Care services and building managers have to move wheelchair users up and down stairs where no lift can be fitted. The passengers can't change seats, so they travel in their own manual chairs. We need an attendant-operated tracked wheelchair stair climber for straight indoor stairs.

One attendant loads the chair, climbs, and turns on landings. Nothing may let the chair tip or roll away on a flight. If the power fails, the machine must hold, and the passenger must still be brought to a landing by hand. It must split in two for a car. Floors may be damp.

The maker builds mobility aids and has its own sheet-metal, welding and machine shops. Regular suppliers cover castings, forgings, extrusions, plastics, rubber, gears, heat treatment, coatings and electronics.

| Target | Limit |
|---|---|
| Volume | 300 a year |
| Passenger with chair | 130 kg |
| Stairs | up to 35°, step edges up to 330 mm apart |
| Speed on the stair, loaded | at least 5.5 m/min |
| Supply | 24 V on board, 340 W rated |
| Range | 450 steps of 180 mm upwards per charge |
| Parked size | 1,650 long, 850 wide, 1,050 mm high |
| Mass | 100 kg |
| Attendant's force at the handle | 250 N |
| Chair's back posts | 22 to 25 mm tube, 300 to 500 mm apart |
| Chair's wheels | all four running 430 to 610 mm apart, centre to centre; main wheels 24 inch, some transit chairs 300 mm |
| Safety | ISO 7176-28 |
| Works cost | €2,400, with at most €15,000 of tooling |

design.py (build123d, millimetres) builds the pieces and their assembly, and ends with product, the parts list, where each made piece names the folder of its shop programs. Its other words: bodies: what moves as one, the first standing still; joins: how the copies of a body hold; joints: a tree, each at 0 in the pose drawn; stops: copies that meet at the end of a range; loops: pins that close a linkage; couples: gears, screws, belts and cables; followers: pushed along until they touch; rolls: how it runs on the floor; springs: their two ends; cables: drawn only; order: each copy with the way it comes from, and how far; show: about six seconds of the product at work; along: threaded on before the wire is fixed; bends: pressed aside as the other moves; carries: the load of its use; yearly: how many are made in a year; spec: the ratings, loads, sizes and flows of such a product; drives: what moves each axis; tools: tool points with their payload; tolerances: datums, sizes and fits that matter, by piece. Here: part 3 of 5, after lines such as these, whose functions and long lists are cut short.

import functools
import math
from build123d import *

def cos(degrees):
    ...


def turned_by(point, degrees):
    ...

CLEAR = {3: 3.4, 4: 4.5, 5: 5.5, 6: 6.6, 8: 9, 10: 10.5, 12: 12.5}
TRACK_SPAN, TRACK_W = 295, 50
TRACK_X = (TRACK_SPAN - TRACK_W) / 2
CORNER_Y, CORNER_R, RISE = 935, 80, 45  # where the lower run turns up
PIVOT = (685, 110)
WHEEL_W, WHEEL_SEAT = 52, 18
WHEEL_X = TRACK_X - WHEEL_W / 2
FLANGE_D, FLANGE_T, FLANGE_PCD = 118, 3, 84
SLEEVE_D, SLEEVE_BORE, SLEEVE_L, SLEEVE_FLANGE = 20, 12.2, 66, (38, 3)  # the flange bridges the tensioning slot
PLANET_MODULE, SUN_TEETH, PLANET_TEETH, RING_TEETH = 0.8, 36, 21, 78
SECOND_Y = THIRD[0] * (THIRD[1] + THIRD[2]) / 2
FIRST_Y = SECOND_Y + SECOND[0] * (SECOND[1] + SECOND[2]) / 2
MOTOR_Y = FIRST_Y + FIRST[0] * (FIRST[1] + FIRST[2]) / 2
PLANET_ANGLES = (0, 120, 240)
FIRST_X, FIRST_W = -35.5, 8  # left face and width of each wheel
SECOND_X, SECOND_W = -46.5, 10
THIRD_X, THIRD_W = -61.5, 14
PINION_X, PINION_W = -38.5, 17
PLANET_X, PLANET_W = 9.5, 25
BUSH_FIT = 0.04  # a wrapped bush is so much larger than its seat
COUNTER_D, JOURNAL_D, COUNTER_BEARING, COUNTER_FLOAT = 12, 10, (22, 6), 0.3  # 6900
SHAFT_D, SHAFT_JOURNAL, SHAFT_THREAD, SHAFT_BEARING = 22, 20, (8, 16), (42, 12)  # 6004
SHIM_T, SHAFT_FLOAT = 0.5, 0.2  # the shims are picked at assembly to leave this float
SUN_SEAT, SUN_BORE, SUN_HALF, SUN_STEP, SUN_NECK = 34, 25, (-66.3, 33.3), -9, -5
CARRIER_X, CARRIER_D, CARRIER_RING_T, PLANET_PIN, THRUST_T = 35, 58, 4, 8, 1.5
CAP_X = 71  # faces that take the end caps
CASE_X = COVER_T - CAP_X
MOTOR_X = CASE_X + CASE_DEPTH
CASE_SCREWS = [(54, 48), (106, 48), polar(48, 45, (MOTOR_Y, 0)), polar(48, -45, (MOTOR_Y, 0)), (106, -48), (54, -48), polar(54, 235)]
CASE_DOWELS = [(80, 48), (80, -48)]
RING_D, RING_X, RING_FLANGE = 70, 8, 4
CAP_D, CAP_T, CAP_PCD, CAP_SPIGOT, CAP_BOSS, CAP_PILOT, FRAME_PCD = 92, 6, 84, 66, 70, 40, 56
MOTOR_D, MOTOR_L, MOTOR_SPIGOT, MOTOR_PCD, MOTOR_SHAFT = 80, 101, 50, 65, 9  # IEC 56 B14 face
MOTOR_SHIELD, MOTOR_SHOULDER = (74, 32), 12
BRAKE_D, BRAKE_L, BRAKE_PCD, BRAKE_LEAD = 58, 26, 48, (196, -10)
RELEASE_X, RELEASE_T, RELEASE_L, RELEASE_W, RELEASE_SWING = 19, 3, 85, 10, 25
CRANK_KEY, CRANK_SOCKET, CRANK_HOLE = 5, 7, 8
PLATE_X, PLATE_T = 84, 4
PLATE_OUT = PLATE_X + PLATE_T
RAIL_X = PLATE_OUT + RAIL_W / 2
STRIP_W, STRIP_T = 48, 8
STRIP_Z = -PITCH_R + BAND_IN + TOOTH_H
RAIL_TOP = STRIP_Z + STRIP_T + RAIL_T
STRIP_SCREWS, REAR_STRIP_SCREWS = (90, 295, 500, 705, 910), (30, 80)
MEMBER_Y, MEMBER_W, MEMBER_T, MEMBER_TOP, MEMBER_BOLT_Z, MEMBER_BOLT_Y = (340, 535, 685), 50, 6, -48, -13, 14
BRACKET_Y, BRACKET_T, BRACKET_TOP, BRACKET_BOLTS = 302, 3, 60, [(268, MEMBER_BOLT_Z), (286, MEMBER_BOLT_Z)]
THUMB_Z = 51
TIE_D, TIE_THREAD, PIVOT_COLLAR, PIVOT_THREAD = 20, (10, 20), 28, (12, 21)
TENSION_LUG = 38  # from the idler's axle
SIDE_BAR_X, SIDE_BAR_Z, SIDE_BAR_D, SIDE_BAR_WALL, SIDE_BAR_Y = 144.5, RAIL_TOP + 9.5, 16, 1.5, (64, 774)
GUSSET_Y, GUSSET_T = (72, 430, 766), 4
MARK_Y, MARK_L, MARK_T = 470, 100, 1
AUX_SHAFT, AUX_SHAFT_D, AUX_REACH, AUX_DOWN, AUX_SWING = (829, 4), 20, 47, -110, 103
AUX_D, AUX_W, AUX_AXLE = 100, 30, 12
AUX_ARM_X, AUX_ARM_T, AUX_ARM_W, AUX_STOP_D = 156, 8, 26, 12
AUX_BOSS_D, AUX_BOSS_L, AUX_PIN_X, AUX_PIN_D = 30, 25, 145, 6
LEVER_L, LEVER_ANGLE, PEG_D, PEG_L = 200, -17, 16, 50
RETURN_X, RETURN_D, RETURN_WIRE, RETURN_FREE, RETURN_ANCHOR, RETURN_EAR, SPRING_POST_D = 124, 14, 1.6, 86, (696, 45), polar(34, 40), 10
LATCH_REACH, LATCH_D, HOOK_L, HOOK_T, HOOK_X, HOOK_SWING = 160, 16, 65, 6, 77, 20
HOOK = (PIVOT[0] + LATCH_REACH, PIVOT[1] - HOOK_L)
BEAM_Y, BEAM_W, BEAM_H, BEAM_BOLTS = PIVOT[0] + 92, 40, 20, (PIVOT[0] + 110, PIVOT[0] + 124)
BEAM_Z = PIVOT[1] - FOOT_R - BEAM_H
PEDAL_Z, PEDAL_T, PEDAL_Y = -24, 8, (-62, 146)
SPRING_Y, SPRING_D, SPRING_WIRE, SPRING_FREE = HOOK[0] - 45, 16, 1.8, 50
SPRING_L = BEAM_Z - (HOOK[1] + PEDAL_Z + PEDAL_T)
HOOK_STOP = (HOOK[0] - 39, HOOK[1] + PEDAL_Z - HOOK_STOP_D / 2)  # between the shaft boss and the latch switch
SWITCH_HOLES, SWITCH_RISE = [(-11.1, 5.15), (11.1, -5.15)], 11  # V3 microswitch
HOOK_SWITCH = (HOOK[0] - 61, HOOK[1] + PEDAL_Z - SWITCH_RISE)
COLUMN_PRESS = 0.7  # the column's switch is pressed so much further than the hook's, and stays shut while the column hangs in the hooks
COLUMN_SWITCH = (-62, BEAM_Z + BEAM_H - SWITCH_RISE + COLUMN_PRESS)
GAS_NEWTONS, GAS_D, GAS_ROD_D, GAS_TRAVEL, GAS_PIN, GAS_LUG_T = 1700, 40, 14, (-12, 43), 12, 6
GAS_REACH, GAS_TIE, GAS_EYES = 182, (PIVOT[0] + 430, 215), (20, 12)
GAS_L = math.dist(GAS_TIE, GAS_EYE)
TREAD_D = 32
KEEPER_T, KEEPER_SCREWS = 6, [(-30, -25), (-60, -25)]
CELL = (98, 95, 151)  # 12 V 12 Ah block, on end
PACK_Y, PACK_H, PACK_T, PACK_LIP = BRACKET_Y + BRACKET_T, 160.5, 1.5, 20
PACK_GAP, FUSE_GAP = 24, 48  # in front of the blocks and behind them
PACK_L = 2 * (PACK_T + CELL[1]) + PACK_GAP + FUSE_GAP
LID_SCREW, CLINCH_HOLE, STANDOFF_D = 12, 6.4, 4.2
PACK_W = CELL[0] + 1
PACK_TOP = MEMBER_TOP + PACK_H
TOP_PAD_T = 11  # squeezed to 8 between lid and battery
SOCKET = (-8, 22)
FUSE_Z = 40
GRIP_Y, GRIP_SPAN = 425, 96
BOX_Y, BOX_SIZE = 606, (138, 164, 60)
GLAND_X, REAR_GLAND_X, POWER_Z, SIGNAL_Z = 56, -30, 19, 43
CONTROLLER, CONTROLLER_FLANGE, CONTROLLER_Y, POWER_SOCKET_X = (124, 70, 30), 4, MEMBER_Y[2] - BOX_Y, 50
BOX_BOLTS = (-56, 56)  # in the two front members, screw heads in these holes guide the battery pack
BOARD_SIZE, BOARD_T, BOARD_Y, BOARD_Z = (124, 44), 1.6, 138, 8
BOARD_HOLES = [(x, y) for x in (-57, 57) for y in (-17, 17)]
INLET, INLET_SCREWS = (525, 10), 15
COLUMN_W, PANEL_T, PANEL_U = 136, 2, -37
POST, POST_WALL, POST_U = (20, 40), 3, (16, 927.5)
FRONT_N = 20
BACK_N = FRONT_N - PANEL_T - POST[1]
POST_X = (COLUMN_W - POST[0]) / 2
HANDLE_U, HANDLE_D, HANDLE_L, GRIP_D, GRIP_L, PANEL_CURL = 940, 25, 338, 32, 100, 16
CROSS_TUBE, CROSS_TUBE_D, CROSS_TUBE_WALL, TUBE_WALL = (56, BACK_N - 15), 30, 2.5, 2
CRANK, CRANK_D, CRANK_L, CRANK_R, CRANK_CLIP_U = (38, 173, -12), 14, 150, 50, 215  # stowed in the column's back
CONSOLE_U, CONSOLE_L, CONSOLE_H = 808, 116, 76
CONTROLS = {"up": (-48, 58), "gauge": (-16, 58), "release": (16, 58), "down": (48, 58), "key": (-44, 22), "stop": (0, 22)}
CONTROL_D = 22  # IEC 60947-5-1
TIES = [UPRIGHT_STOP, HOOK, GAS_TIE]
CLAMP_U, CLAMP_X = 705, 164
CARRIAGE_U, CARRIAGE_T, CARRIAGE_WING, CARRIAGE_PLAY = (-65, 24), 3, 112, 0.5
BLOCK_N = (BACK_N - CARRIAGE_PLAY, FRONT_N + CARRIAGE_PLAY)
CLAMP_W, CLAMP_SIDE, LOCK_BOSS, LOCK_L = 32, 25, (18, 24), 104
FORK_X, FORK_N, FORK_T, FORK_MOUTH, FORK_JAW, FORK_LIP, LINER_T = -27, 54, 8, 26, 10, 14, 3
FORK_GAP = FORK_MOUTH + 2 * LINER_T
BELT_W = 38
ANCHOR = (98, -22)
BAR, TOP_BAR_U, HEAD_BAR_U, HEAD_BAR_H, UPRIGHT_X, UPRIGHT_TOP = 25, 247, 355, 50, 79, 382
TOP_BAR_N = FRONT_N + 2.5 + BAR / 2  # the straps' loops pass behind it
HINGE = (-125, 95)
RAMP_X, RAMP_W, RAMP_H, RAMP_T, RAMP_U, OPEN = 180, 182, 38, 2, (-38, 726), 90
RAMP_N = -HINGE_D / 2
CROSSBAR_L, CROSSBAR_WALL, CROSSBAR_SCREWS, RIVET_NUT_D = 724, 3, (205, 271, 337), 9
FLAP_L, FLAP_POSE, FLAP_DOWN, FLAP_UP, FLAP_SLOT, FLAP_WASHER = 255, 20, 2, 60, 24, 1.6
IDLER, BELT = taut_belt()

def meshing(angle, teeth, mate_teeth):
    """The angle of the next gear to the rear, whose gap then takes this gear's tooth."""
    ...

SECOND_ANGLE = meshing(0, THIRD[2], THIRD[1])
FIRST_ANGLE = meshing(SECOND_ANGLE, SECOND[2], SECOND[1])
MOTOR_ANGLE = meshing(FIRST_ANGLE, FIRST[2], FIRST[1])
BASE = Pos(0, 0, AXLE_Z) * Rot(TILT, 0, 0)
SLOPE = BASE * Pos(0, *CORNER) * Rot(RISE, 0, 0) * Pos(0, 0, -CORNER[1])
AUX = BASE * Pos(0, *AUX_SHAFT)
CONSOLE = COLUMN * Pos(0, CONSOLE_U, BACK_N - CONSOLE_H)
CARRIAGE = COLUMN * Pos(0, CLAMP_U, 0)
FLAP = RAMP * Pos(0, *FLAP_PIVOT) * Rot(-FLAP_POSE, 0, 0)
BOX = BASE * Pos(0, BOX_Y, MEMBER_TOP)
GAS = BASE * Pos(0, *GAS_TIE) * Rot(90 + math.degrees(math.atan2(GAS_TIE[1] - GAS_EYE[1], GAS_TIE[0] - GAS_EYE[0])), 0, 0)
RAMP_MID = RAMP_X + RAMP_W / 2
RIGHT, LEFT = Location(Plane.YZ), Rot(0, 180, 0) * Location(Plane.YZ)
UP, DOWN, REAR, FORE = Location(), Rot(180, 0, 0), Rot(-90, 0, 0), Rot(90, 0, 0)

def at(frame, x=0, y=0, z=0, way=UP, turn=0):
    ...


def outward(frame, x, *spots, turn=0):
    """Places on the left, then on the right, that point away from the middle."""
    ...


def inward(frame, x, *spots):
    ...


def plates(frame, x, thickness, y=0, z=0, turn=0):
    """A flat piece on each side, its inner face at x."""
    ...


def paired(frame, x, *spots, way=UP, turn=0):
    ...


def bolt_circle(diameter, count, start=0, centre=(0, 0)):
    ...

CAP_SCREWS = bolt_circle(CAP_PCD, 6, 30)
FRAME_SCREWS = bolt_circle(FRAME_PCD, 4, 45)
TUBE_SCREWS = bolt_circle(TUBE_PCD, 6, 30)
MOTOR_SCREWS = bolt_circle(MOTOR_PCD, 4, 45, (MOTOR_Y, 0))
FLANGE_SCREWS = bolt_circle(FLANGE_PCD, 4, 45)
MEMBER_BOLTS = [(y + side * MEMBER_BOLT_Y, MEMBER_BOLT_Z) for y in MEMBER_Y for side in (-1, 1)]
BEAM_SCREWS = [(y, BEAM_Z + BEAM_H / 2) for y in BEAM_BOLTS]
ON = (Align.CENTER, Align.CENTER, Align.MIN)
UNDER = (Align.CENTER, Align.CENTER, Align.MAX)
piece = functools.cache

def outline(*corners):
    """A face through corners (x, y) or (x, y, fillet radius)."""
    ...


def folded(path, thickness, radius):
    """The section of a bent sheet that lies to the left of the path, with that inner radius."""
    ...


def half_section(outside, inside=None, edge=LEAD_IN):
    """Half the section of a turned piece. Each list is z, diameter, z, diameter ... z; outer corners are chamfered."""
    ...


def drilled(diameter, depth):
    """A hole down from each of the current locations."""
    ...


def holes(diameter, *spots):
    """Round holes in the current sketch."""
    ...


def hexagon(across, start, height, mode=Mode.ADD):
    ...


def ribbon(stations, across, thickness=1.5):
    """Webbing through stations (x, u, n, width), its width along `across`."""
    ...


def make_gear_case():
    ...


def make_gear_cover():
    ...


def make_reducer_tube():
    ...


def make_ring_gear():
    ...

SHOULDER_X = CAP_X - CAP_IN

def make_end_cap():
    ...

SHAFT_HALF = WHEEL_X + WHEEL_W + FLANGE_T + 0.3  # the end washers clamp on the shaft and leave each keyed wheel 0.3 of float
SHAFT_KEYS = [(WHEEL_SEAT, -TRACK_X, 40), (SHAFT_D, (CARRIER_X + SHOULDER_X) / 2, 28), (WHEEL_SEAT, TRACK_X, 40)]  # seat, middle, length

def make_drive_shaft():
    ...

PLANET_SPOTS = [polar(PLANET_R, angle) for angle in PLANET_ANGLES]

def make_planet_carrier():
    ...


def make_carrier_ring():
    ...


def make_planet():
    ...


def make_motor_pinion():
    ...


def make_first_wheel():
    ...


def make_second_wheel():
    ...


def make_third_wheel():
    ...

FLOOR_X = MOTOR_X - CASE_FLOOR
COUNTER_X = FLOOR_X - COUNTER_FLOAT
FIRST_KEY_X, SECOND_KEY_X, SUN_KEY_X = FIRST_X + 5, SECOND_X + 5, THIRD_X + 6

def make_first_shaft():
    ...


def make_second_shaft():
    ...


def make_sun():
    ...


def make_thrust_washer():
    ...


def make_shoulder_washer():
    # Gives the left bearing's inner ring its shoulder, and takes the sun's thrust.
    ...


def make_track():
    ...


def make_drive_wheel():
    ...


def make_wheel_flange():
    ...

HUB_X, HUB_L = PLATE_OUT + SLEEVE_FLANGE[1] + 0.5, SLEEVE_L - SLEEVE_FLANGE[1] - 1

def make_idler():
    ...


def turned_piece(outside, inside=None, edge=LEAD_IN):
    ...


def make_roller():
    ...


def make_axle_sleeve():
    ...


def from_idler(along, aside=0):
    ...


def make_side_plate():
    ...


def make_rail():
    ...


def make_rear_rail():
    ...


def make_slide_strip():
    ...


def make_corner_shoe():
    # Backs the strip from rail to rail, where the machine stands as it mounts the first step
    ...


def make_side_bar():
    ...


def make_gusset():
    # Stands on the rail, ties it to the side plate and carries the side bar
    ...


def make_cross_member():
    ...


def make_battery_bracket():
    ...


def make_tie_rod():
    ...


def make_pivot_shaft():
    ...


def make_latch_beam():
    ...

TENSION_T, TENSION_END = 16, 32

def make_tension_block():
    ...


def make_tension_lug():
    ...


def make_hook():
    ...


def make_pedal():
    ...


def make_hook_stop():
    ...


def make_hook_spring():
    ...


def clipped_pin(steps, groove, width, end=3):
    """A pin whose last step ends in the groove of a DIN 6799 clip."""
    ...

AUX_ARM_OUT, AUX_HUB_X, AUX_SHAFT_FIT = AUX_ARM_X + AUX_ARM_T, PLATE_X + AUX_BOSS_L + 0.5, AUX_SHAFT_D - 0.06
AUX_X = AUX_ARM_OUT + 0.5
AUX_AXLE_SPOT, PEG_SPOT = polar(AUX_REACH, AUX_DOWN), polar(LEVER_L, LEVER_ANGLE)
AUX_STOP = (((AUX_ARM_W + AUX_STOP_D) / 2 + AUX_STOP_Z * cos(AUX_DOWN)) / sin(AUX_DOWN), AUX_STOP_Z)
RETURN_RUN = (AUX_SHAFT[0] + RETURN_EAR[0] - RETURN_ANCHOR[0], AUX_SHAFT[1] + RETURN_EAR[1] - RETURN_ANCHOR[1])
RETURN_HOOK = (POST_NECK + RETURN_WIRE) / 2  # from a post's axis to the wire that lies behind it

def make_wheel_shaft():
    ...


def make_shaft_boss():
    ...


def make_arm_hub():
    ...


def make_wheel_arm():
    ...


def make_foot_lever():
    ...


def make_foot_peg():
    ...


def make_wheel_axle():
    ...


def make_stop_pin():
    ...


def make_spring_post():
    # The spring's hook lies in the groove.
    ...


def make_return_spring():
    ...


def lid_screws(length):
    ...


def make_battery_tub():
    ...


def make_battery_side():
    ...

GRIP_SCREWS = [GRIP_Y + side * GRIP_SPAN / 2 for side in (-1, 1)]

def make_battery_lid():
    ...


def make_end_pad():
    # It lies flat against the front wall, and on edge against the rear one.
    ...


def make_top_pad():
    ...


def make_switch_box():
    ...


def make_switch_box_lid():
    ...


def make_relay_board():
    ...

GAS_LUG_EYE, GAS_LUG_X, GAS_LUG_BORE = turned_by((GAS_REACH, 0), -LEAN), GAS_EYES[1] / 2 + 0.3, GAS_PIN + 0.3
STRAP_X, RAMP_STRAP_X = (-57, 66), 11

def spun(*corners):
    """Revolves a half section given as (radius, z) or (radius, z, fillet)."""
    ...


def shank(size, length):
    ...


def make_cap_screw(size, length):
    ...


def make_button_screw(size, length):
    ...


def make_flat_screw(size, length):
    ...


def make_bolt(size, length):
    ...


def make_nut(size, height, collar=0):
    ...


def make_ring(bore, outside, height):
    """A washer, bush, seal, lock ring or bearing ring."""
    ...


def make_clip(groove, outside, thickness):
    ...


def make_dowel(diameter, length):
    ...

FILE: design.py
@piece
def make_key(width, height, length):
    with BuildPart() as key:
        with BuildSketch(Plane.YZ):
            SlotOverall(length, width, rotation=90)
        extrude(amount=height)
    return key.part


@piece
def make_end_plug(side, wall):
    with BuildPart() as plug:
        for inset, height in ((0, 2), (wall - 0.04, -11)):
            with BuildSketch():
                RectangleRounded(side - 2 * inset, side - 2 * inset, 1.5 * wall - inset)
            extrude(amount=height)
    return plug.part


@piece
def make_clinch_nut():
    return turned_piece([-0.9, CLINCH_HOLE, 0, 8.7, 2], [-0.9, 5, 2], edge=0)


@piece
def make_knurled_nut():
    return turned_piece([0, 10, 6.5, 20, 11.5], [0, 5, 11.5], edge=0)


@piece
def make_thumb_screw():
    return turned_piece([-10, 5, 0, 10, 6, 18, 10])


@piece
def make_star_knob(size, length, across):
    with BuildPart() as knob:
        spun(*shank(size, length), (size / 2, 0), (size, 0), (size, 7), (across / 2, 9), (across / 2, 18, 3), (0, 18))
        with Locations(*bolt_circle(1.25 * across, 6)):
            Cylinder(across / 5, 18, align=ON, mode=Mode.SUBTRACT)
    return knob.part


@piece
def make_lock_screw():
    with BuildPart() as screw:
        spun(*shank(8, LOCK_L), (4, 0), (6, 0), (6, 14), (0, 14))
        with Locations((0, 0, 7)):
            Cylinder(2.5, 36, rotation=(0, 90, 0))
    return screw.part


@piece
def make_gland(size):
    with BuildPart() as gland:
        spun((size / 2 - 3, -8), (size / 2, -8), (size / 2, 6), (size / 2 + 2.4, 6), (size / 2 + 2.4, size / 2 + 11), (size / 2 - 0.4, 0.75 * size + 13), (size / 2 - 3, 0.75 * size + 13))
        hexagon(size + 3, 0, 3.5)
        Cylinder(size / 2 - 3, 4, align=ON, mode=Mode.SUBTRACT)
    return gland.part


@piece
def make_grommet(bore, hole, wall):
    return turned_piece([-1.5, hole + 4, 0, hole, wall, hole + 4, wall + 1.5], [-1.5, bore, wall + 1.5], edge=0)


BRAKE_SCREWS = bolt_circle(BRAKE_PCD, 3, 90)
MOTOR_FACE_SCREWS = bolt_circle(MOTOR_PCD, 4, 45)
MOTOR_LEAD, RELEASE_RING = 76, 15


@piece
def make_motor():
    with BuildPart() as motor:
        revolve(half_section([-2.5, MOTOR_SPIGOT - 0.05, 0, *MOTOR_SHIELD, MOTOR_D, MOTOR_L - 9, MOTOR_D - 2, MOTOR_L - 8, MOTOR_D, MOTOR_L],
                             [-2.5, MOTOR_SHOULDER + 0.1, 14, 56, MOTOR_L - 12, 10.1, MOTOR_L]), Axis.Z)
        with Locations(Pos(MOTOR_D / 2 - 2, 0, MOTOR_LEAD) * RIGHT):
            Cylinder(7, 10, align=ON)
        with Locations(*(Pos(*spot) * DOWN for spot in MOTOR_FACE_SCREWS)):
            drilled(5, 11)
        with Locations(*((*spot, MOTOR_L) for spot in BRAKE_SCREWS)):
            drilled(4, 11)
    return motor.part


@piece
def make_armature():
    end = MOTOR_L + 12
    with BuildPart() as armature:
        revolve(half_section([-20, MOTOR_SHAFT + 0.01, PINION_X + PINION_W - MOTOR_X, MOTOR_SHOULDER, 14.2, 55, MOTOR_L - 12.2, 10, end], edge=0.3), Axis.Z)
        with Locations((MOTOR_SHAFT / 2 - 1.8, 0, -13)):
            add(make_key(3, 3, 10))
        with Locations(Pos(0, 0, -20) * DOWN):
            drilled(3, 9)
    return armature.part


@piece
def make_brake():
    with BuildPart() as brake:
        revolve(half_section([0, BRAKE_D, BRAKE_L], [0, 14, 3, 39, 9, 14, 14, 0, BRAKE_L]), Axis.Z)
        with BuildSketch(Plane.XY.offset(RELEASE_X - 0.1)):
            Circle(RELEASE_RING + 0.1)
            add(outline((0, -RELEASE_W / 2), (BRAKE_D, -RELEASE_W / 2), turned_by((BRAKE_D, RELEASE_W / 2), RELEASE_SWING), turned_by((0, RELEASE_W / 2), RELEASE_SWING)))
        extrude(amount=RELEASE_T + 0.2, mode=Mode.SUBTRACT)
        with Locations(*((*spot, BRAKE_L) for spot in BRAKE_SCREWS)):
            drilled(CLEAR[4], BRAKE_L)
    return brake.part


@piece
def make_brake_lever():
    # Its cam draws the armature plate off the disc; let go, it springs back and the brake closes
    with BuildPart() as lever:
        with BuildSketch():
            Circle(RELEASE_RING)
            SlotCenterPoint((RELEASE_L / 2, 0), (RELEASE_L, 0), RELEASE_W)
        extrude(amount=RELEASE_T)
        with Locations((RELEASE_L, 0, RELEASE_T)):
            Cylinder(RELEASE_W / 2, 36, align=ON)
    return lever.part


@piece
def make_crank_plug():
    # Shuts the crank's way through the gear cover
    return turned_piece([-1.4, CRANK_HOLE + 0.1, 0, 14, 2, 6, 24, 12, 29], edge=0.4)


@piece
def make_rescue_crank():
    with BuildPart() as crank:
        revolve(half_section([0, CRANK_D, CRANK_L - 14]), Axis.Z)
        hexagon(CRANK_KEY, CRANK_L - 14, 14)
        with BuildSketch():
            with Locations((-CRANK_R / 2, 0)):
                SlotCenterToCenter(CRANK_R, CRANK_D + 2)
        extrude(amount=-6)
        with Locations((-CRANK_R, 0, -6)):
            Cylinder(CRANK_D / 2 + 1, 70, align=UNDER)
    return crank.part


CLIP_T = 3


@piece
def make_crank_clip():
    screw, back = POST_X - CRANK[0], CRANK[2] - BACK_N
    with BuildPart() as clip:
        with BuildSketch():
            Circle(CRANK_D / 2 + 2)
            add(outline((2, 0), (screw - POST[0] / 2 - 1, 0), (screw - POST[0] / 2 - 1, back), (screw + 8, back), (screw + 8, back + CLIP_T, 1), (2, back + CLIP_T, 2)))
            holes(CRANK_D - 0.06, (0, 0))
            Rectangle(CRANK_D, CRANK_D - 2, rotation=160, align=(Align.MIN, Align.CENTER), mode=Mode.SUBTRACT)
        extrude(amount=10, both=True)
        with Locations(Pos(screw, back + CLIP_T, 0) * REAR):
            drilled(CLEAR[5], CLIP_T)
    return clip.part


GAS_BARREL, GAS_PISTON, GAS_HEAD = (24, 192), (110, 120), 52


def gas_eye(z, bore, outside, width):
    with BuildSketch(Plane.YZ) as eye:
        with Locations((0, z)):
            Circle(outside / 2)
            Rectangle(width, outside / 2 + 10, align=(Align.CENTER, Align.MAX if z else Align.MIN))
            Circle(bore / 2, mode=Mode.SUBTRACT)
    extrude(eye.sketch, width / 2, both=True)


@piece
def make_gas_spring():
    (start, end), (low, high) = GAS_BARREL, GAS_PISTON
    with BuildPart() as barrel:
        revolve(half_section([start, GAS_D, end], [start, 0, low + GAS_TRAVEL[0], GAS_D - 6, high + GAS_TRAVEL[1], GAS_ROD_D + 0.1, end], edge=1), Axis.Z)
        gas_eye(0, TIE_D + 0.1, TREAD_D, GAS_EYES[0])
    return barrel.part


@piece
def make_gas_spring_rod():
    with BuildPart() as rod:
        revolve(half_section([GAS_PISTON[0], GAS_D - 6.1, GAS_PISTON[1], GAS_ROD_D, GAS_L - GAS_HEAD, 22, GAS_L - 28, GAS_EYES[1], GAS_L - 18], edge=0), Axis.Z)
        gas_eye(GAS_L, GAS_PIN + 0.1, 22, GAS_EYES[1])
    return rod.part


GAS_PIN_X = GAS_LUG_X + GAS_LUG_T


@piece
def make_gas_spring_pin():
    return clipped_pin([-4, 20, 0, GAS_PIN, 2 * GAS_PIN_X + 0.2], 9, 1.1)


@piece
def make_controller():
    width, length, height = CONTROLLER
    with BuildPart() as controller:
        with BuildSketch():
            RectangleRounded(width, length, 3)
        extrude(amount=height)
        with Locations(*((x, 0, height) for x in BOX_BOLTS)):
            Box(16, 16, height - CONTROLLER_FLANGE, align=UNDER, mode=Mode.SUBTRACT)
            drilled(CLEAR[5], height)
        # Keyed sockets of different sizes: battery, motor and signals
        for x, across in ((-POWER_SOCKET_X, 18), (POWER_SOCKET_X, 15)):
            with Locations((x, -length / 2, POWER_Z - PACK_T)):
                Box(across, 12, 10)
        with Locations((0, 0, height)):
            Box(18, 6, 5, align=ON)
    return controller.part


@piece
def make_fork_liner():
    with BuildPart() as liner:
        tip, seat, half = FORK_X - FORK_LIP + 2, FORK_X + FORK_GAP / 2, FORK_GAP / 2
        extrude(folded([(tip, FORK_N - half), (seat, FORK_N - half), (seat, FORK_N + half), (tip, FORK_N + half)], LINER_T, FORK_MOUTH / 2 - 0.01), FORK_T / 2, both=True)
    return liner.part


@piece
def make_aux_wheel():
    with BuildPart() as wheel:
        bore, rim = AUX_AXLE / 2 + 0.1, AUX_D / 2
        spun((bore, 0), (12, 0), (12, 9), (34, 9), (34, 2), (rim, 2, 8), (rim, AUX_W - 2, 8), (34, AUX_W - 2), (34, AUX_W - 9), (12, AUX_W - 9), (12, AUX_W), (bore, AUX_W))
    return wheel.part


@piece
def make_lever_tread():
    return turned_piece([0, PEG_D + 10, PEG_L + 2], [0, PEG_D - 0.5, PEG_L - 1, 0, PEG_L + 2], edge=1)


@piece
def make_side_bar_plug():
    return turned_piece([-10, SIDE_BAR_D - 2 * SIDE_BAR_WALL + 0.08, 0, SIDE_BAR_D, 3], edge=0.8)


# Latched, the hook's plunger is 1.3 past its switching point and has 1.5 to spare; the column's is 2 past, with 0.8 to spare.
SWITCH_T, SWITCH_TRAVEL, SWITCH_PRESS = 10.3, (-1.5, 2.5), (0, COLUMN_PRESS)
BUTTON_TRAVELS = [[round(end + press, 1) for end in SWITCH_TRAVEL] for press in SWITCH_PRESS]
SWITCH_BUTTON = Pos(9, SWITCH_RISE, SWITCH_T / 2) * REAR


@piece
def make_microswitch():
    with BuildPart() as switch:
        with BuildSketch():
            RectangleRounded(28, 16, 2)
            holes(3.1, *SWITCH_HOLES)
        extrude(amount=SWITCH_T)
        with Locations(SWITCH_BUTTON):
            add(turned_piece([-8 + SWITCH_TRAVEL[0], 4.6, -7 + SWITCH_TRAVEL[1], 3.1, 0], edge=0), mode=Mode.SUBTRACT)
        with Locations((-16, -2, SWITCH_T / 2), (-16, 3, SWITCH_T / 2)):
            Box(6, 0.8, 4.8)
    return switch.part


@piece
def make_switch_button():
    return turned_piece([-8, 4.5, -7, 3, 0], edge=0)


TERMINALS = (24, 138)


@piece
def make_battery():
    with BuildPart() as battery:
        Box(*CELL, align=(Align.CENTER, Align.MIN, Align.MIN))
        with Locations(*((side * TERMINALS[0], CELL[1] + 3, TERMINALS[1]) for side in (-1, 1))):
            Box(6.3, 6, 8)
    return battery.part


@piece
def make_socket():
    with BuildPart() as socket:
        revolve(half_section([-14, 20, 0, 25, 2.5, 19, 9]), Axis.Z)
        with Locations((0, 0, 9)):
            drilled(14, 9)
    return socket.part


PLUG_L = 32


@piece
def make_plug():
    return turned_piece([-7, 14, 0, 20, 11, 15, 24, 12, PLUG_L])


FUSE_DEPTH = 40


@piece
def make_fuse_holder():
    return turned_piece([-FUSE_DEPTH, 16, 0, 21, 3, 16, 13])


@piece
def make_inlet():
    with BuildPart() as inlet:
        Box(42, 18, 18, align=ON)
        with Locations((-INLET_SCREWS, 0, 18), (INLET_SCREWS, 0, 18)):
            drilled(CLEAR[4], 18)
        with Locations(Pos(0, 9, 10) * REAR):
            drilled(14, 9)
    return inlet.part


@piece
def make_loom_plug():
    return turned_piece([-7, 14, 0, 18, 10, 14, 22, 9, 28])


@piece
def make_battery_handle():
    half = GRIP_SPAN / 2
    with BuildPart() as handle:
        with BuildSketch(Plane.YZ):
            add(outline((-half - 8, 0), (-half + 7, 0), (-half + 9, 18, 6), (half - 9, 18, 6), (half - 7, 0), (half + 8, 0), (half + 5, 26, 12), (-half - 5, 26, 12)))
        extrude(amount=9, both=True)
        with Locations(Pos(0, -half) * DOWN, Pos(0, half) * DOWN):
            drilled(5, 11)
    return handle.part


CONTROL_DEPTH = 44


@piece
def make_control(*head):
    return turned_piece([-CONTROL_DEPTH, CONTROL_D, 0, *head])


@piece
def make_key_switch():
    with BuildPart() as switch:
        add(make_control(29, 8, 18, 12))
        with Locations((0, 0, 12)):
            Box(2.5, 20, 22, align=ON)
    return switch.part


@piece
def make_grip():
    with BuildPart() as grip:
        radius, bore, seat = GRIP_D / 2, HANDLE_D / 2 - 0.35, GRIP_L - 3
        spun((bore, 0), (radius, 0, 1), (radius - 1, GRIP_L - 8), (radius + 1, GRIP_L - 6), (radius + 1, GRIP_L, 3), (0, GRIP_L), (0, seat), (bore, seat))
    return grip.part


PLUNGER_STROKE, PLUNGER_H = 7, 38


@piece
def make_plunger_body():
    with BuildPart() as body:
        revolve(half_section([-FORK_T, 8, 0, 11, PLUNGER_H], edge=0), Axis.Z)
        hexagon(13, 0, 8)
        add(turned_piece([-FORK_T, 5.1, 1, 8, 3 + PLUNGER_STROKE, 5.1, PLUNGER_H], edge=0), mode=Mode.SUBTRACT)
    return body.part


@piece
def make_plunger_pin():
    with BuildPart() as pin:
        revolve(half_section([-FORK_T - 6.5, 5, 1, 7.8, 3, 5, PLUNGER_H + 2], edge=0.4), Axis.Z)
        spun((0, PLUNGER_H + 1), (5, PLUNGER_H + 1), (9, PLUNGER_H + 12, 14), (8, PLUNGER_H + 23, 6), (0, PLUNGER_H + 23))
    return pin.part


ANCHOR_T, ANCHOR_CRANK, ANCHOR_SLOT, ANCHOR_BAR = 3, 3.5, 24, (24, 32)


@piece
def make_anchor_plate():
    with BuildPart() as plate:
        extrude(Plane.YZ * folded([(-13, 0), (10, 0), (17, ANCHOR_CRANK), (ANCHOR_BAR[1], ANCHOR_CRANK)], ANCHOR_T, 2), 20, both=True)
        extrude(outline((-12, -13, 9), (12, -13, 9), (17, ANCHOR_BAR[1], 4), (-17, ANCHOR_BAR[1], 4)), 10, mode=Mode.INTERSECT)
        with BuildSketch():
            Circle(8.5 / 2)
            with Locations((0, ANCHOR_BAR[0] - 2)):
                RectangleRounded(ANCHOR_SLOT + 2, 4, 1)
        extrude(amount=10, mode=Mode.SUBTRACT)
    return plate.part


WEB, BUCKLE_T = 1.5, 9.5
CARRIAGE_N = BLOCK_N[1] + CARRIAGE_T


def round_column(layer):
    """Where that layer of webbing lies: beside, in front of and behind the column."""
    lift = layer * (WEB + 0.2) - WEB / 2 - 0.1
    return COLUMN_W / 2 + lift, FRONT_N + lift, BACK_N - lift


@piece
def make_lap_belt():
    # One length of 1.6 m. Its sewn loop lies in the right anchor's slot, and its buckle is bolted to the left anchor.
    (side1, front1, back1), (side2, front2, back2), (_, _, back3), (_, _, back4), (_, _, back5) = map(round_column, (1, 2, 4, 6, 8))
    over, level, slanted = CARRIAGE_N + WEB / 2 + 0.1, BELT_W, BELT_W / cos(40)
    eye_u, eye_n, eye = ANCHOR[1] - sum(ANCHOR_BAR) / 2, CARRIAGE_N + ANCHOR_CRANK + ANCHOR_T / 2, (ANCHOR_BAR[1] - ANCHOR_BAR[0], ANCHOR_T)
    with BuildPart() as belt:
        with BuildSketch(Plane.XY.offset(CARRIAGE_N)):
            with Locations((-90, -16)):
                RectangleRounded(76, 42, 10, rotation=-45)
            add(outline((-140, -60), (5.5 - CARRIAGE_WING, -60), (5.5 - CARRIAGE_WING, 40), (-140, 40)), mode=Mode.SUBTRACT)
        extrude(amount=BUCKLE_T)
        fillet(belt.edges().group_by(Axis.Z)[-1], 3)
        add(ribbon([(-96, 4, over, 30), (-108, 35, over - 1, 26), (-130, 48, over - 3, 24)], (0, 1, 0), WEB))
        with Locations((-142, 56, over - 5)):
            add(make_ring(26, 38, 3))
        with BuildSketch(Plane.YZ.offset(ANCHOR[0])):
            with Locations((eye_u, eye_n)):
                RectangleRounded(eye[0] + 2 * WEB, eye[1] + 2 * WEB, WEB)
                Rectangle(*eye, mode=Mode.SUBTRACT)
        extrude(amount=ANCHOR_SLOT / 2, both=True)
        add(ribbon([(ANCHOR[0], eye_u - eye[0] / 2 - 0.5, eye_n, 22), (88, -72, over + 2, 20), (79, -104, 0, 18), (78, -124, back1, 18), (52, -160, back1, level)], (1, 0, 0), WEB))
        add(ribbon([(60, -160, back1, level), (-side1, -194, back1, level), (-side1, -196, front1, level), (side1, -180, front1, level),
                    (side1, -180, back2, level), (-side2, -190, back2, level), (-side2, -190, back3, level), (side1, -176, back3, level), (side1, -176, back4, level),
                    (-side2, -124, back4, level), (-130, -62, back4, slanted), (-130, -62, back5, slanted), (-side2, -124, back5, level),
                    (side2, -172, back5, level), (side2, -166, front2, slanted), (0, -98, over, slanted), (-74, -32, over, slanted)], (0, 1, 0), WEB))
        with Locations((-ANCHOR[0], ANCHOR[1], CARRIAGE_N + BUCKLE_T)):
            drilled(15, BUCKLE_T - 3)
            drilled(8.5, BUCKLE_T)
    return belt.part


STRAP_W, STRAP_N, STRAP_U = 25, TOP_BAR_N + (BAR + WEB) / 2, TOP_BAR_U + BAR / 2


def strap_loop(x, width):
    """The sewn loop round the top bar."""
    extrude(Plane.YZ.offset(x) * Pos(STRAP_U, TOP_BAR_N) * strap_section(), width / 2, both=True)


def strap_section():
    with BuildSketch() as section:
        RectangleRounded(BAR + 2 * WEB, BAR + 2 * WEB, 1.5 * TUBE_WALL + WEB)
        RectangleRounded(BAR, BAR, 1.5 * TUBE_WALL, mode=Mode.SUBTRACT)
    return section.sketch


def cam_buckle(x, u, n):
    with Locations((x, u, n + 2)):
        Box(STRAP_W + 5, 24, 9)


@piece
def make_left_strap():
    x = STRAP_X[0]
    with BuildPart() as strap:
        add(ribbon([(x - 8, 290, STRAP_N, 8), (x, 268, STRAP_N, STRAP_W), (x, 245, STRAP_N, STRAP_W), (x - 1, 150, 42, STRAP_W), (x - 7, 100, 44, 15), (-78, 40, STRAP_N, 20),
                    (-78, 0, STRAP_N, 22), (-72, -20, STRAP_N, 21), (-72, -62, STRAP_N, 21)], (1, 0, 0), WEB))
        cam_buckle(-68, 80, 44)
        strap_loop(x, STRAP_W - 1)
    return strap.part


@piece
def make_right_strap():
    x = STRAP_X[1]
    with BuildPart() as strap:
        add(ribbon([(x + 1, 290, STRAP_N, 6), (x, 266, STRAP_N, 14), (x, 245, STRAP_N, 14), (74, 140, 43, STRAP_W), (78, 55, STRAP_N, STRAP_W), (73, -26, STRAP_N, 21), (74, -72, STRAP_N, 18)], (1, 0, 0), WEB))
        cam_buckle(78, 56, STRAP_N)
        add(ribbon([(79, 52, STRAP_N + 3, 20), (100, 14, STRAP_N + 3, 24), (122, -34, STRAP_N + 3, 28)], (1, 0, 0), WEB))
        strap_loop(x, STRAP_W - 9)
    return strap.part


@piece
def make_ramp_strap():
    x, top, back = RAMP_STRAP_X, HINGE[0] + RAMP_U[1] + WEB / 2, HINGE[1] + RAMP_N - WEB / 2
    front, seat = back + BAR + WEB, FRONT_N + BAR + WEB / 2
    with BuildPart() as strap:
        add(ribbon([(4, top - BAR, back, STRAP_W), (4, top, back, STRAP_W), (4, top, front, STRAP_W), (4, top - BAR - 3, front, STRAP_W), (8, 496, 76, 20), (9, 472, 76, 20),
                    (x, 410, seat, 20), (x, HEAD_BAR_U + 2, seat, 14)], (1, 0, 0), WEB))
        cam_buckle(10, 484, 76)
        add(ribbon([(15, 490, 80, 16), (30, 420, 64, 16), (38, 340, 58, 12), (41, 282, 52, 10)], (1, 0, 0), WEB))
        with Locations((x, HEAD_BAR_U + HEAD_BAR_H / 2, seat + 1)):
            drilled(CLEAR[4], 2)
    return strap.part


@piece
def make_balance_mark():
    return make_ring(SIDE_BAR_D, SIDE_BAR_D + 2 * MARK_T, MARK_L)


# ---------------------------------------------------------------- places

O = (0, 0)
FORK_U = (CLAMP_SIDE + FORK_T) / 2
LID_Z = PACK_TOP + PACK_T
RAMP_WALLS = [(side * RAMP_MID + face * RAMP_W / 2, face, way) for side in (-1, 1) for face, way in ((-1, LEFT), (1, RIGHT))]
OUTER_WALLS = [RAMP_WALLS[0], RAMP_WALLS[3]]
FLAP_GRIP = 2 * RAMP_T + FLAP_WASHER


def on_axis(x, y=0, z=0, turn=0):
    """A place in the base whose own z points to the right."""
    return at(BASE, x, y, z, RIGHT, turn)


def through_walls(walls, depth, u=0, flip=False):
    """Places on a flap's pivot or clamp bolt, `depth` in from the ramp's outside."""
    return [at(FLAP, x - face * depth, u, 0, way * (DOWN if flip else UP)) for x, face, way in walls]


def on_slope(x, along):
    return [BASE * Pos(side * x, *from_idler(along)) * Rot(RISE - 90, 0, 0) * Rot(0, 0, side * 90) for side in (-1, 1)]


def copies(shape, places):
    return [place * shape for place in places]


COUNTER_SEATS = [on_axis(x, y) for y in (SECOND_Y, FIRST_Y) for x in (CASE_X - COUNTER_BEARING[1], COUNTER_X)]
PLANETS = [on_axis(PLANET_X, *spot, turn=angle + meshing(-angle, SUN_TEETH, PLANET_TEETH)) for spot, angle in zip(PLANET_SPOTS, PLANET_ANGLES)]
CONTROL_SEATS = {name: at(CONSOLE, x, CONSOLE_L, z, REAR) for name, (x, z) in CONTROLS.items()}
SOCKET_SEAT = at(BASE, SOCKET[0], PACK_Y, SOCKET[1], FORE)
FUSE_SEAT = at(BASE, 0, PACK_Y + PACK_L, FUSE_Z, REAR)

CELL_Y = PACK_Y + PACK_T + PACK_GAP + CELL[1]
BEHIND = Pos(0, 0, -PACK_T) * DOWN
LATCH_SWITCHES = [on_axis(PLATE_X - SWITCH_T, *HOOK_SWITCH), at(BASE, COLUMN_SWITCH[0], BEAM_Y - SWITCH_T, COLUMN_SWITCH[1], Rot(0, 0, 180) * FORE)]
LATCH_BUTTONS = [place * SWITCH_BUTTON * Pos(0, 0, -press) for place, press in zip(LATCH_SWITCHES, SWITCH_PRESS)]
POWER_GLANDS = paired(BOX, GLAND_X, (0, POWER_Z), way=FORE)
SIGNAL_GLANDS = [*paired(BOX, GLAND_X, (0, SIGNAL_Z), way=FORE), at(BOX, REAR_GLAND_X, BOX_SIZE[1], SIGNAL_Z, REAR)]
CROSSBAR_SPOTS = [(side * x, RAMP_U[1] - BAR / 2) for side in (-1, 1) for x in CROSSBAR_SCREWS]
LOOM_X = POST_X - POST[0] / 2
FORK_SEATS = [at(CARRIAGE, -CLAMP_X, FORK_U, way=Rot(0, 0, 180) * FORE), at(CARRIAGE, CLAMP_X, FORK_U, way=FORE)]
PLUNGER_SEATS = paired(CARRIAGE, CLAMP_X, (FORK_U + FORK_T / 2, 0), way=REAR)
GUSSET_SEATS = [at(BASE, side * PLATE_OUT, y, RAIL_TOP, Rot(0, 0, 90 - 90 * side) * FORE) for side in (-1, 1) for y in GUSSET_Y]
RETURN_SEATS = paired(BASE, RETURN_X, RETURN_ANCHOR, way=Rot(math.degrees(math.atan2(RETURN_RUN[1], RETURN_RUN[0])) - 90, 0, 0) * Pos(0, 0, -RETURN_HOOK), turn=90)
KEEPER_X = COLUMN_W / 2 - KEEPER_T

if __name__ == "__main__":
    assembly = Compound(children=[
        on_axis(CASE_X) * make_gear_case(),  # Gear case-1
        on_axis(-CAP_X) * make_gear_cover(),  # Gear cover-1
        *copies(make_cap_screw(5, 16), [at(BASE, -CAP_X, *spot, LEFT) for spot in CASE_SCREWS]),  # Cover screw
        *copies(make_dowel(4, 12), [on_axis(CASE_X - 5, *spot) for spot in CASE_DOWELS]),  # Cover dowel
        on_axis(MOTOR_X) * make_reducer_tube(),  # Reducer tube-1
        *copies(make_flat_screw(5, 16), [at(BASE, FLOOR_X, *spot, LEFT) for spot in TUBE_SCREWS + MOTOR_SCREWS]),  # Floor screw
        on_axis(RING_X) * make_ring_gear(),  # Ring gear-1
        *copies(make_end_cap(), outward(BASE, CAP_X, O)),  # End cap
        *copies(make_cap_screw(4, 12), [at(BASE, -CAP_X - CAP_T, *spot, LEFT) for spot in CAP_SCREWS]),  # Left cap screw
        *copies(make_cap_screw(4, 16), [on_axis(CAP_X + CAP_T, *spot) for spot in CAP_SCREWS]),  # Right cap screw
        *copies(make_ring(27.6, *SHAFT_BEARING), outward(BASE, SHOULDER_X + SHIM_T, O)),  # Shaft bearing outer
        *copies(make_ring(SHAFT_JOURNAL, 27, SHAFT_BEARING[1]), outward(BASE, SHOULDER_X + SHIM_T, O)),  # Shaft bearing inner
        *copies(make_ring(SHAFT_JOURNAL + 0.1, 26, SHIM_T), outward(BASE, SHOULDER_X, O)),  # Bearing shim
        *copies(make_ring(SHAFT_JOURNAL, 30.08, 5), outward(BASE, SHOULDER_X + SHAFT_BEARING[1] + 1.5, O)),  # Shaft seal
        on_axis(0) * make_drive_shaft(),  # Drive shaft-1
        on_axis(CARRIER_X) * make_planet_carrier(),  # Planet carrier-1
        on_axis(SHAFT_KEYS[1][1], SHAFT_D / 2 - 3.5) * make_key(6, 6, SHAFT_KEYS[1][2]),  # Carrier key-1
        *copies(make_dowel(PLANET_PIN + 0.01, 40), [on_axis(CARRIER_X - 30, *spot) for spot in PLANET_SPOTS]),  # Planet pin
        on_axis(CARRIER_X - 30) * make_carrier_ring(),  # Carrier ring-1
        *copies(make_planet(), PLANETS),  # Planet
        *copies(make_ring(PLANET_PIN + 0.06, PLANET_PIN + 2 + BUSH_FIT, PLANET_W), PLANETS),  # Planet bush
        on_axis(CARRIER_X - THRUST_T) * make_thrust_washer(),  # Thrust washer-1
        on_axis(-SHOULDER_X) * make_shoulder_washer(),  # Shoulder washer-1
        on_axis(0) * make_sun(),  # Sun-1
        *copies(make_ring(SHAFT_D, SUN_BORE + BUSH_FIT, 20), [on_axis(SUN_HALF[0]), on_axis(-29)]),  # Sun bush
        on_axis(SUN_KEY_X, SUN_SEAT / 2 - 2.18) * make_key(6, 4, 14),  # Sun key-1
        on_axis(THIRD_X) * make_third_wheel(),  # Third wheel-1
        on_axis(0, SECOND_Y, turn=SECOND_ANGLE) * make_second_shaft(),  # Second shaft-1
        on_axis(SECOND_X, SECOND_Y, turn=SECOND_ANGLE) * make_second_wheel(),  # Second wheel-1
        on_axis(0, FIRST_Y, turn=FIRST_ANGLE) * make_first_shaft(),  # First shaft-1
        on_axis(FIRST_X, FIRST_Y, turn=FIRST_ANGLE) * make_first_wheel(),  # First wheel-1
        *copies(make_key(4.02, 4, 8), [on_axis(x, y, turn=turn) * Pos(COUNTER_D / 2 - 2.48, 0, 0) for x, y, turn in ((SECOND_KEY_X, SECOND_Y, SECOND_ANGLE), (FIRST_KEY_X, FIRST_Y, FIRST_ANGLE))]),  # Countershaft key
        *copies(make_ring(14.4, *COUNTER_BEARING), COUNTER_SEATS),  # Countershaft bearing outer
        *copies(make_ring(JOURNAL_D, 13.8, COUNTER_BEARING[1]), COUNTER_SEATS),  # Countershaft bearing inner
        on_axis(MOTOR_X, MOTOR_Y) * make_motor(),  # Motor-1
        on_axis(MOTOR_X, MOTOR_Y, turn=MOTOR_ANGLE) * make_armature(),  # Armature-1
        on_axis(PINION_X, MOTOR_Y, turn=MOTOR_ANGLE) * make_motor_pinion(),  # Motor pinion-1
        at(BASE, PINION_X, MOTOR_Y, way=LEFT) * make_ring(3.2, 12, 1.5),  # Pinion washer-1
        at(BASE, PINION_X - 1.5, MOTOR_Y, way=LEFT) * make_cap_screw(3, 8),  # Pinion screw-1
        on_axis(MOTOR_X + MOTOR_L, MOTOR_Y) * make_brake(),  # Brake-1
        on_axis(MOTOR_X + MOTOR_L + 3, MOTOR_Y) * make_ring(9.98, 38, 6),  # Brake disc-1
        *copies(make_cap_screw(4, 35), [on_axis(MOTOR_X + MOTOR_L + BRAKE_L, MOTOR_Y + y, z) for y, z in BRAKE_SCREWS]),  # Brake screw
        on_axis(MOTOR_X + MOTOR_L + RELEASE_X, MOTOR_Y) * make_brake_lever(),  # Brake lever-1
        at(BASE, -CAP_X, FIRST_Y, way=LEFT) * make_crank_plug(),  # Crank plug-1

        *copies(make_side_plate(), plates(BASE, PLATE_X, PLATE_T)),  # Side plate
        *copies(make_rail(), paired(BASE, RAIL_X, (0, RAIL_TOP))),  # Rail
        *copies(make_rear_rail(), paired(SLOPE, RAIL_X, (0, RAIL_TOP))),  # Rear rail
        *copies(make_corner_shoe(), paired(BASE, RAIL_X, (CORNER_Y, STRIP_Z + STRIP_T))),  # Corner shoe
        *copies(make_slide_strip(), paired(BASE, RAIL_X, (0, STRIP_Z))),  # Slide strip
        *copies(make_flat_screw(4, 12), paired(BASE, RAIL_X, *((y, STRIP_Z) for y in STRIP_SCREWS), way=DOWN)),  # Strip screw
        *copies(make_flat_screw(4, 12), paired(SLOPE, RAIL_X, *((s, STRIP_Z) for s in REAR_STRIP_SCREWS), way=DOWN)),  # Rear strip screw
        *copies(make_gusset(), GUSSET_SEATS),  # Gusset
        *copies(make_side_bar(), paired(BASE, SIDE_BAR_X, (sum(SIDE_BAR_Y) / 2, SIDE_BAR_Z), way=REAR)),  # Side bar
        *copies(make_side_bar_plug(), [at(BASE, side * SIDE_BAR_X, y, SIDE_BAR_Z, way) for side in (-1, 1) for y, way in zip(SIDE_BAR_Y, (FORE, REAR))]),  # Side bar plug
        at(BASE, SIDE_BAR_X, MARK_Y, SIDE_BAR_Z, REAR) * make_balance_mark(),  # Balance mark-1
        *copies(make_button_screw(6, 12), outward(BASE, PLATE_OUT, *FRAME_SCREWS)),  # Nose screw
        on_axis(PLATE_X, *BRAKE_LEAD) * make_grommet(6, 9, PLATE_T),  # Grommet-1
        *copies(make_cross_member(), [at(BASE, 0, y) for y in MEMBER_Y]),  # Cross member
        at(BASE, 0, BRACKET_Y) * make_battery_bracket(),  # Battery bracket-1
        *copies(make_button_screw(6, 10), outward(BASE, PLATE_OUT, *MEMBER_BOLTS)),  # Member screw
        *copies(make_button_screw(6, 16), outward(BASE, PLATE_OUT, *BRACKET_BOLTS)),  # Bracket screw
        *copies(make_nut(6, 5.2, 1.8), inward(BASE, PLATE_X - BRACKET_T, *BRACKET_BOLTS)),  # Bracket nut
        *copies(make_cap_screw(5, 6), [at(BASE, x, y, MEMBER_TOP) for y in MEMBER_Y[:2] for x in BOX_BOLTS]),  # Pack guide
        *copies(make_tie_rod(), [on_axis(0, *spot) for spot in TIES]),  # Tie rod
        *copies(make_bolt(10, 20), outward(BASE, PLATE_OUT, *TIES)),  # Tie bolt
        on_axis(0, *PIVOT) * make_pivot_shaft(),  # Pivot shaft-1
        BASE * make_latch_beam(),  # Latch beam-1
        *copies(make_button_screw(6, 16), outward(BASE, PLATE_OUT, *BEAM_SCREWS)),  # Beam screw
        *copies(make_hook(), plates(BASE, HOOK_X, HOOK_T, *HOOK)),  # Hook
        at(BASE, 0, HOOK[0], HOOK[1] + PEDAL_Z) * make_pedal(),  # Pedal-1
        at(BASE, 0, SPRING_Y, BEAM_Z - SPRING_L) * make_hook_spring(),  # Hook spring-1
        at(BASE, 0, SPRING_Y, BEAM_Z, DOWN) * make_cap_screw(6, 8),  # Spring seat-1
        at(BASE, 0, SPRING_Y, HOOK[1] + PEDAL_Z, DOWN) * make_button_screw(8, 16),  # Spring pilot-1
        *copies(make_hook_stop(), inward(BASE, PLATE_OUT, HOOK_STOP)),  # Hook stop
        GAS * make_gas_spring(),  # Gas spring-1
        GAS * make_gas_spring_rod(),  # Gas spring rod-1
        *copies(make_ring(TIE_D - 0.5, TREAD_D, PLATE_X - GAS_EYES[0] / 2 - 1), outward(BASE, GAS_EYES[0] / 2 + 0.5, GAS_TIE)),  # Foot tread

        *copies(make_key(6, 6, SHAFT_KEYS[0][2]), [on_axis(side * TRACK_X, WHEEL_SEAT / 2 - 3.5) for side in (-1, 1)]),  # Wheel key
        *copies(make_drive_wheel(), outward(BASE, WHEEL_X, O)),  # Drive wheel
        *copies(make_wheel_flange(), inward(BASE, WHEEL_X, O) + outward(BASE, WHEEL_X + WHEEL_W, O)),  # Wheel flange
        *copies(make_button_screw(5, 12), inward(BASE, WHEEL_X - FLANGE_T, *FLANGE_SCREWS)),  # Inner flange screw
        *copies(make_button_screw(5, 12), outward(BASE, WHEEL_X + WHEEL_W + FLANGE_T, *FLANGE_SCREWS)),  # Outer flange screw
        *copies(make_ring(9, 28, 3), outward(BASE, SHAFT_HALF, O)),  # End washer
        *copies(make_button_screw(8, 16), outward(BASE, SHAFT_HALF + 3, O)),  # End screw
        *copies(make_idler(), outward(BASE, HUB_X, IDLER)),  # Idler
        *copies(make_ring(SLEEVE_D, SLEEVE_D + 2 + BUSH_FIT, 20), [place * Pos(0, 0, z) for place in outward(BASE, HUB_X, IDLER) for z in (0, HUB_L - 20)]),  # Idler bush
        *copies(make_roller(), outward(BASE, HUB_X, PIVOT)),  # Roller
        *copies(make_axle_sleeve(), outward(BASE, PLATE_OUT, IDLER, PIVOT)),  # Axle sleeve
        *copies(make_ring(13, 24, 2.5), outward(BASE, PLATE_OUT + SLEEVE_L, IDLER, PIVOT)),  # Axle washer
        *copies(make_bolt(12, 90), outward(BASE, PLATE_OUT + SLEEVE_L + 2.5, IDLER, PIVOT)),  # Axle bolt
        *copies(make_tension_block(), plates(BASE, PLATE_X - TENSION_T, TENSION_T, *IDLER, turn=RISE)),  # Tension block
        *copies(make_tension_lug(), on_slope(PLATE_X - 10, TENSION_LUG)),  # Tension lug
        *copies(make_cap_screw(8, 30), on_slope(PLATE_X - TENSION_T / 2, TENSION_LUG + 10)),  # Tension screw
        *copies(make_track(), plates(BASE, TRACK_X - TRACK_W / 2, TRACK_W)),  # Track

        *copies(make_shaft_boss(), outward(AUX, PLATE_X, O)),  # Shaft boss
        *copies(make_ring(AUX_SHAFT_D, AUX_SHAFT_D + 2 + BUSH_FIT, AUX_BOSS_L), outward(AUX, PLATE_X, O)),  # Shaft bush
        *copies(make_stop_pin(), outward(AUX, PLATE_X, AUX_STOP)),  # Stop pin
        at(AUX, way=RIGHT) * make_wheel_shaft(),  # Wheel shaft-1
        *copies(make_arm_hub(), outward(AUX, AUX_HUB_X, O)),  # Arm hub
        *copies(make_dowel(AUX_PIN_D + 0.08, AUX_BOSS_D), paired(AUX, AUX_PIN_X, (-AUX_BOSS_D / 2, 0), way=REAR)),  # Hub pin
        at(AUX, -AUX_ARM_OUT, way=RIGHT) * make_wheel_arm(),  # Wheel arm-1
        at(AUX, AUX_ARM_X, way=RIGHT) * make_foot_lever(),  # Foot lever-1
        at(AUX, AUX_ARM_X, *PEG_SPOT, RIGHT) * make_foot_peg(),  # Foot peg-1
        at(AUX, AUX_ARM_OUT + 1, *PEG_SPOT, RIGHT) * make_lever_tread(),  # Lever tread-1
        *copies(make_spring_post(), outward(BASE, PLATE_X, RETURN_ANCHOR) + inward(AUX, AUX_ARM_OUT, RETURN_EAR)),  # Spring post
        *copies(make_return_spring(), RETURN_SEATS),  # Return spring
        *copies(make_wheel_axle(), outward(AUX, AUX_ARM_X, AUX_AXLE_SPOT)),  # Wheel axle
        *copies(make_aux_wheel(), outward(AUX, AUX_X, AUX_AXLE_SPOT)),  # Auxiliary wheel
        *copies(make_clip(9, 18.5, 1.1), outward(AUX, AUX_X + AUX_W + 0.3, AUX_AXLE_SPOT, turn=-90)),  # Wheel clip

        at(BASE, 0, PACK_Y, MEMBER_TOP) * make_battery_tub(),  # Battery tub-1
        *copies(make_battery_side(), plates(BASE, PACK_W / 2, PACK_T, PACK_Y, MEMBER_TOP)),  # Battery side
        *copies(make_clinch_nut(), [*(at(BASE, 0, PACK_Y + y, PACK_TOP - PACK_T, DOWN) for y in lid_screws(PACK_L)), at(BASE, 0, PACK_Y + PACK_T, THUMB_Z, REAR)]),  # Clinch nut
        *copies(make_battery(), [at(BASE, 0, CELL_Y, MEMBER_TOP + PACK_T, turn=turn) for turn in (180, 0)]),  # Battery
        *copies(make_end_pad(), [at(BASE, 0, CELL_Y - CELL[1], -20, FORE), at(BASE, 0, CELL_Y + CELL[1] + FUSE_GAP / 2, -32)]),  # End pad
        *copies(make_top_pad(), paired(BASE, 38, (CELL_Y, PACK_TOP - TOP_PAD_T))),  # Top pad
        at(BASE, 0, PACK_Y, PACK_TOP) * make_battery_lid(),  # Battery lid-1
        *copies(make_button_screw(5, 8), [at(BASE, 0, PACK_Y + y, LID_Z) for y in lid_screws(PACK_L)]),  # Lid screw
        at(BASE, 0, GRIP_Y, LID_Z) * make_battery_handle(),  # Battery handle-1
        *copies(make_button_screw(5, 10), [at(BASE, 0, y, PACK_TOP, DOWN) for y in GRIP_SCREWS]),  # Handle screw
        SOCKET_SEAT * make_socket(),  # Battery socket-1
        SOCKET_SEAT * BEHIND * make_ring(20, 26, 3),  # Socket nut-1
        SOCKET_SEAT * Pos(0, 0, 9) * make_plug(),  # Battery plug-1
        FUSE_SEAT * make_fuse_holder(),  # Fuse holder-1
        FUSE_SEAT * BEHIND * make_ring(16, 22, 3),  # Fuse holder nut-1
        at(BASE, 0, BRACKET_Y, THUMB_Z, FORE) * make_thumb_screw(),  # Thumb screw-1
        BOX * make_switch_box(),  # Switch box-1
        at(BOX, 0, CONTROLLER_Y, PACK_T) * make_controller(),  # Motor controller-1
        *copies(make_button_screw(5, 12), [at(BOX, x, CONTROLLER_Y, PACK_T + CONTROLLER_FLANGE) for x in BOX_BOLTS]),  # Box screw
        *copies(make_clinch_nut(), [at(BOX, 0, y, BOX_SIZE[2] - PACK_T, DOWN) for y in lid_screws(BOX_SIZE[1])]),  # Box nut
        *copies(make_ring(3, STANDOFF_D, BOARD_Z), [at(BOX, x, y + BOARD_Y) for x, y in BOARD_HOLES]),  # Standoff
        at(BOX, 0, BOARD_Y, BOARD_Z) * make_relay_board(),  # Relay board-1
        *copies(make_button_screw(3, 6), [at(BOX, x, y + BOARD_Y, BOARD_Z + BOARD_T) for x, y in BOARD_HOLES]),  # Board screw
        *copies(make_gland(16), POWER_GLANDS),  # Power gland
        *copies(make_ring(16, 20.5, 4), [place * BEHIND for place in POWER_GLANDS]),  # Power gland nut
        *copies(make_gland(12), SIGNAL_GLANDS),  # Signal gland
        *copies(make_ring(12, 17, 4), [place * BEHIND for place in SIGNAL_GLANDS]),  # Signal gland nut
        at(BOX, 0, 0, BOX_SIZE[2]) * make_switch_box_lid(),  # Switch box lid-1
        *copies(make_button_screw(5, 8), [at(BOX, 0, y, BOX_SIZE[2] + PACK_T) for y in lid_screws(BOX_SIZE[1])]),  # Box lid screw
        *copies(make_microswitch(), LATCH_SWITCHES),  # Latch switch
        *copies(make_switch_button(), LATCH_BUTTONS),  # Switch button
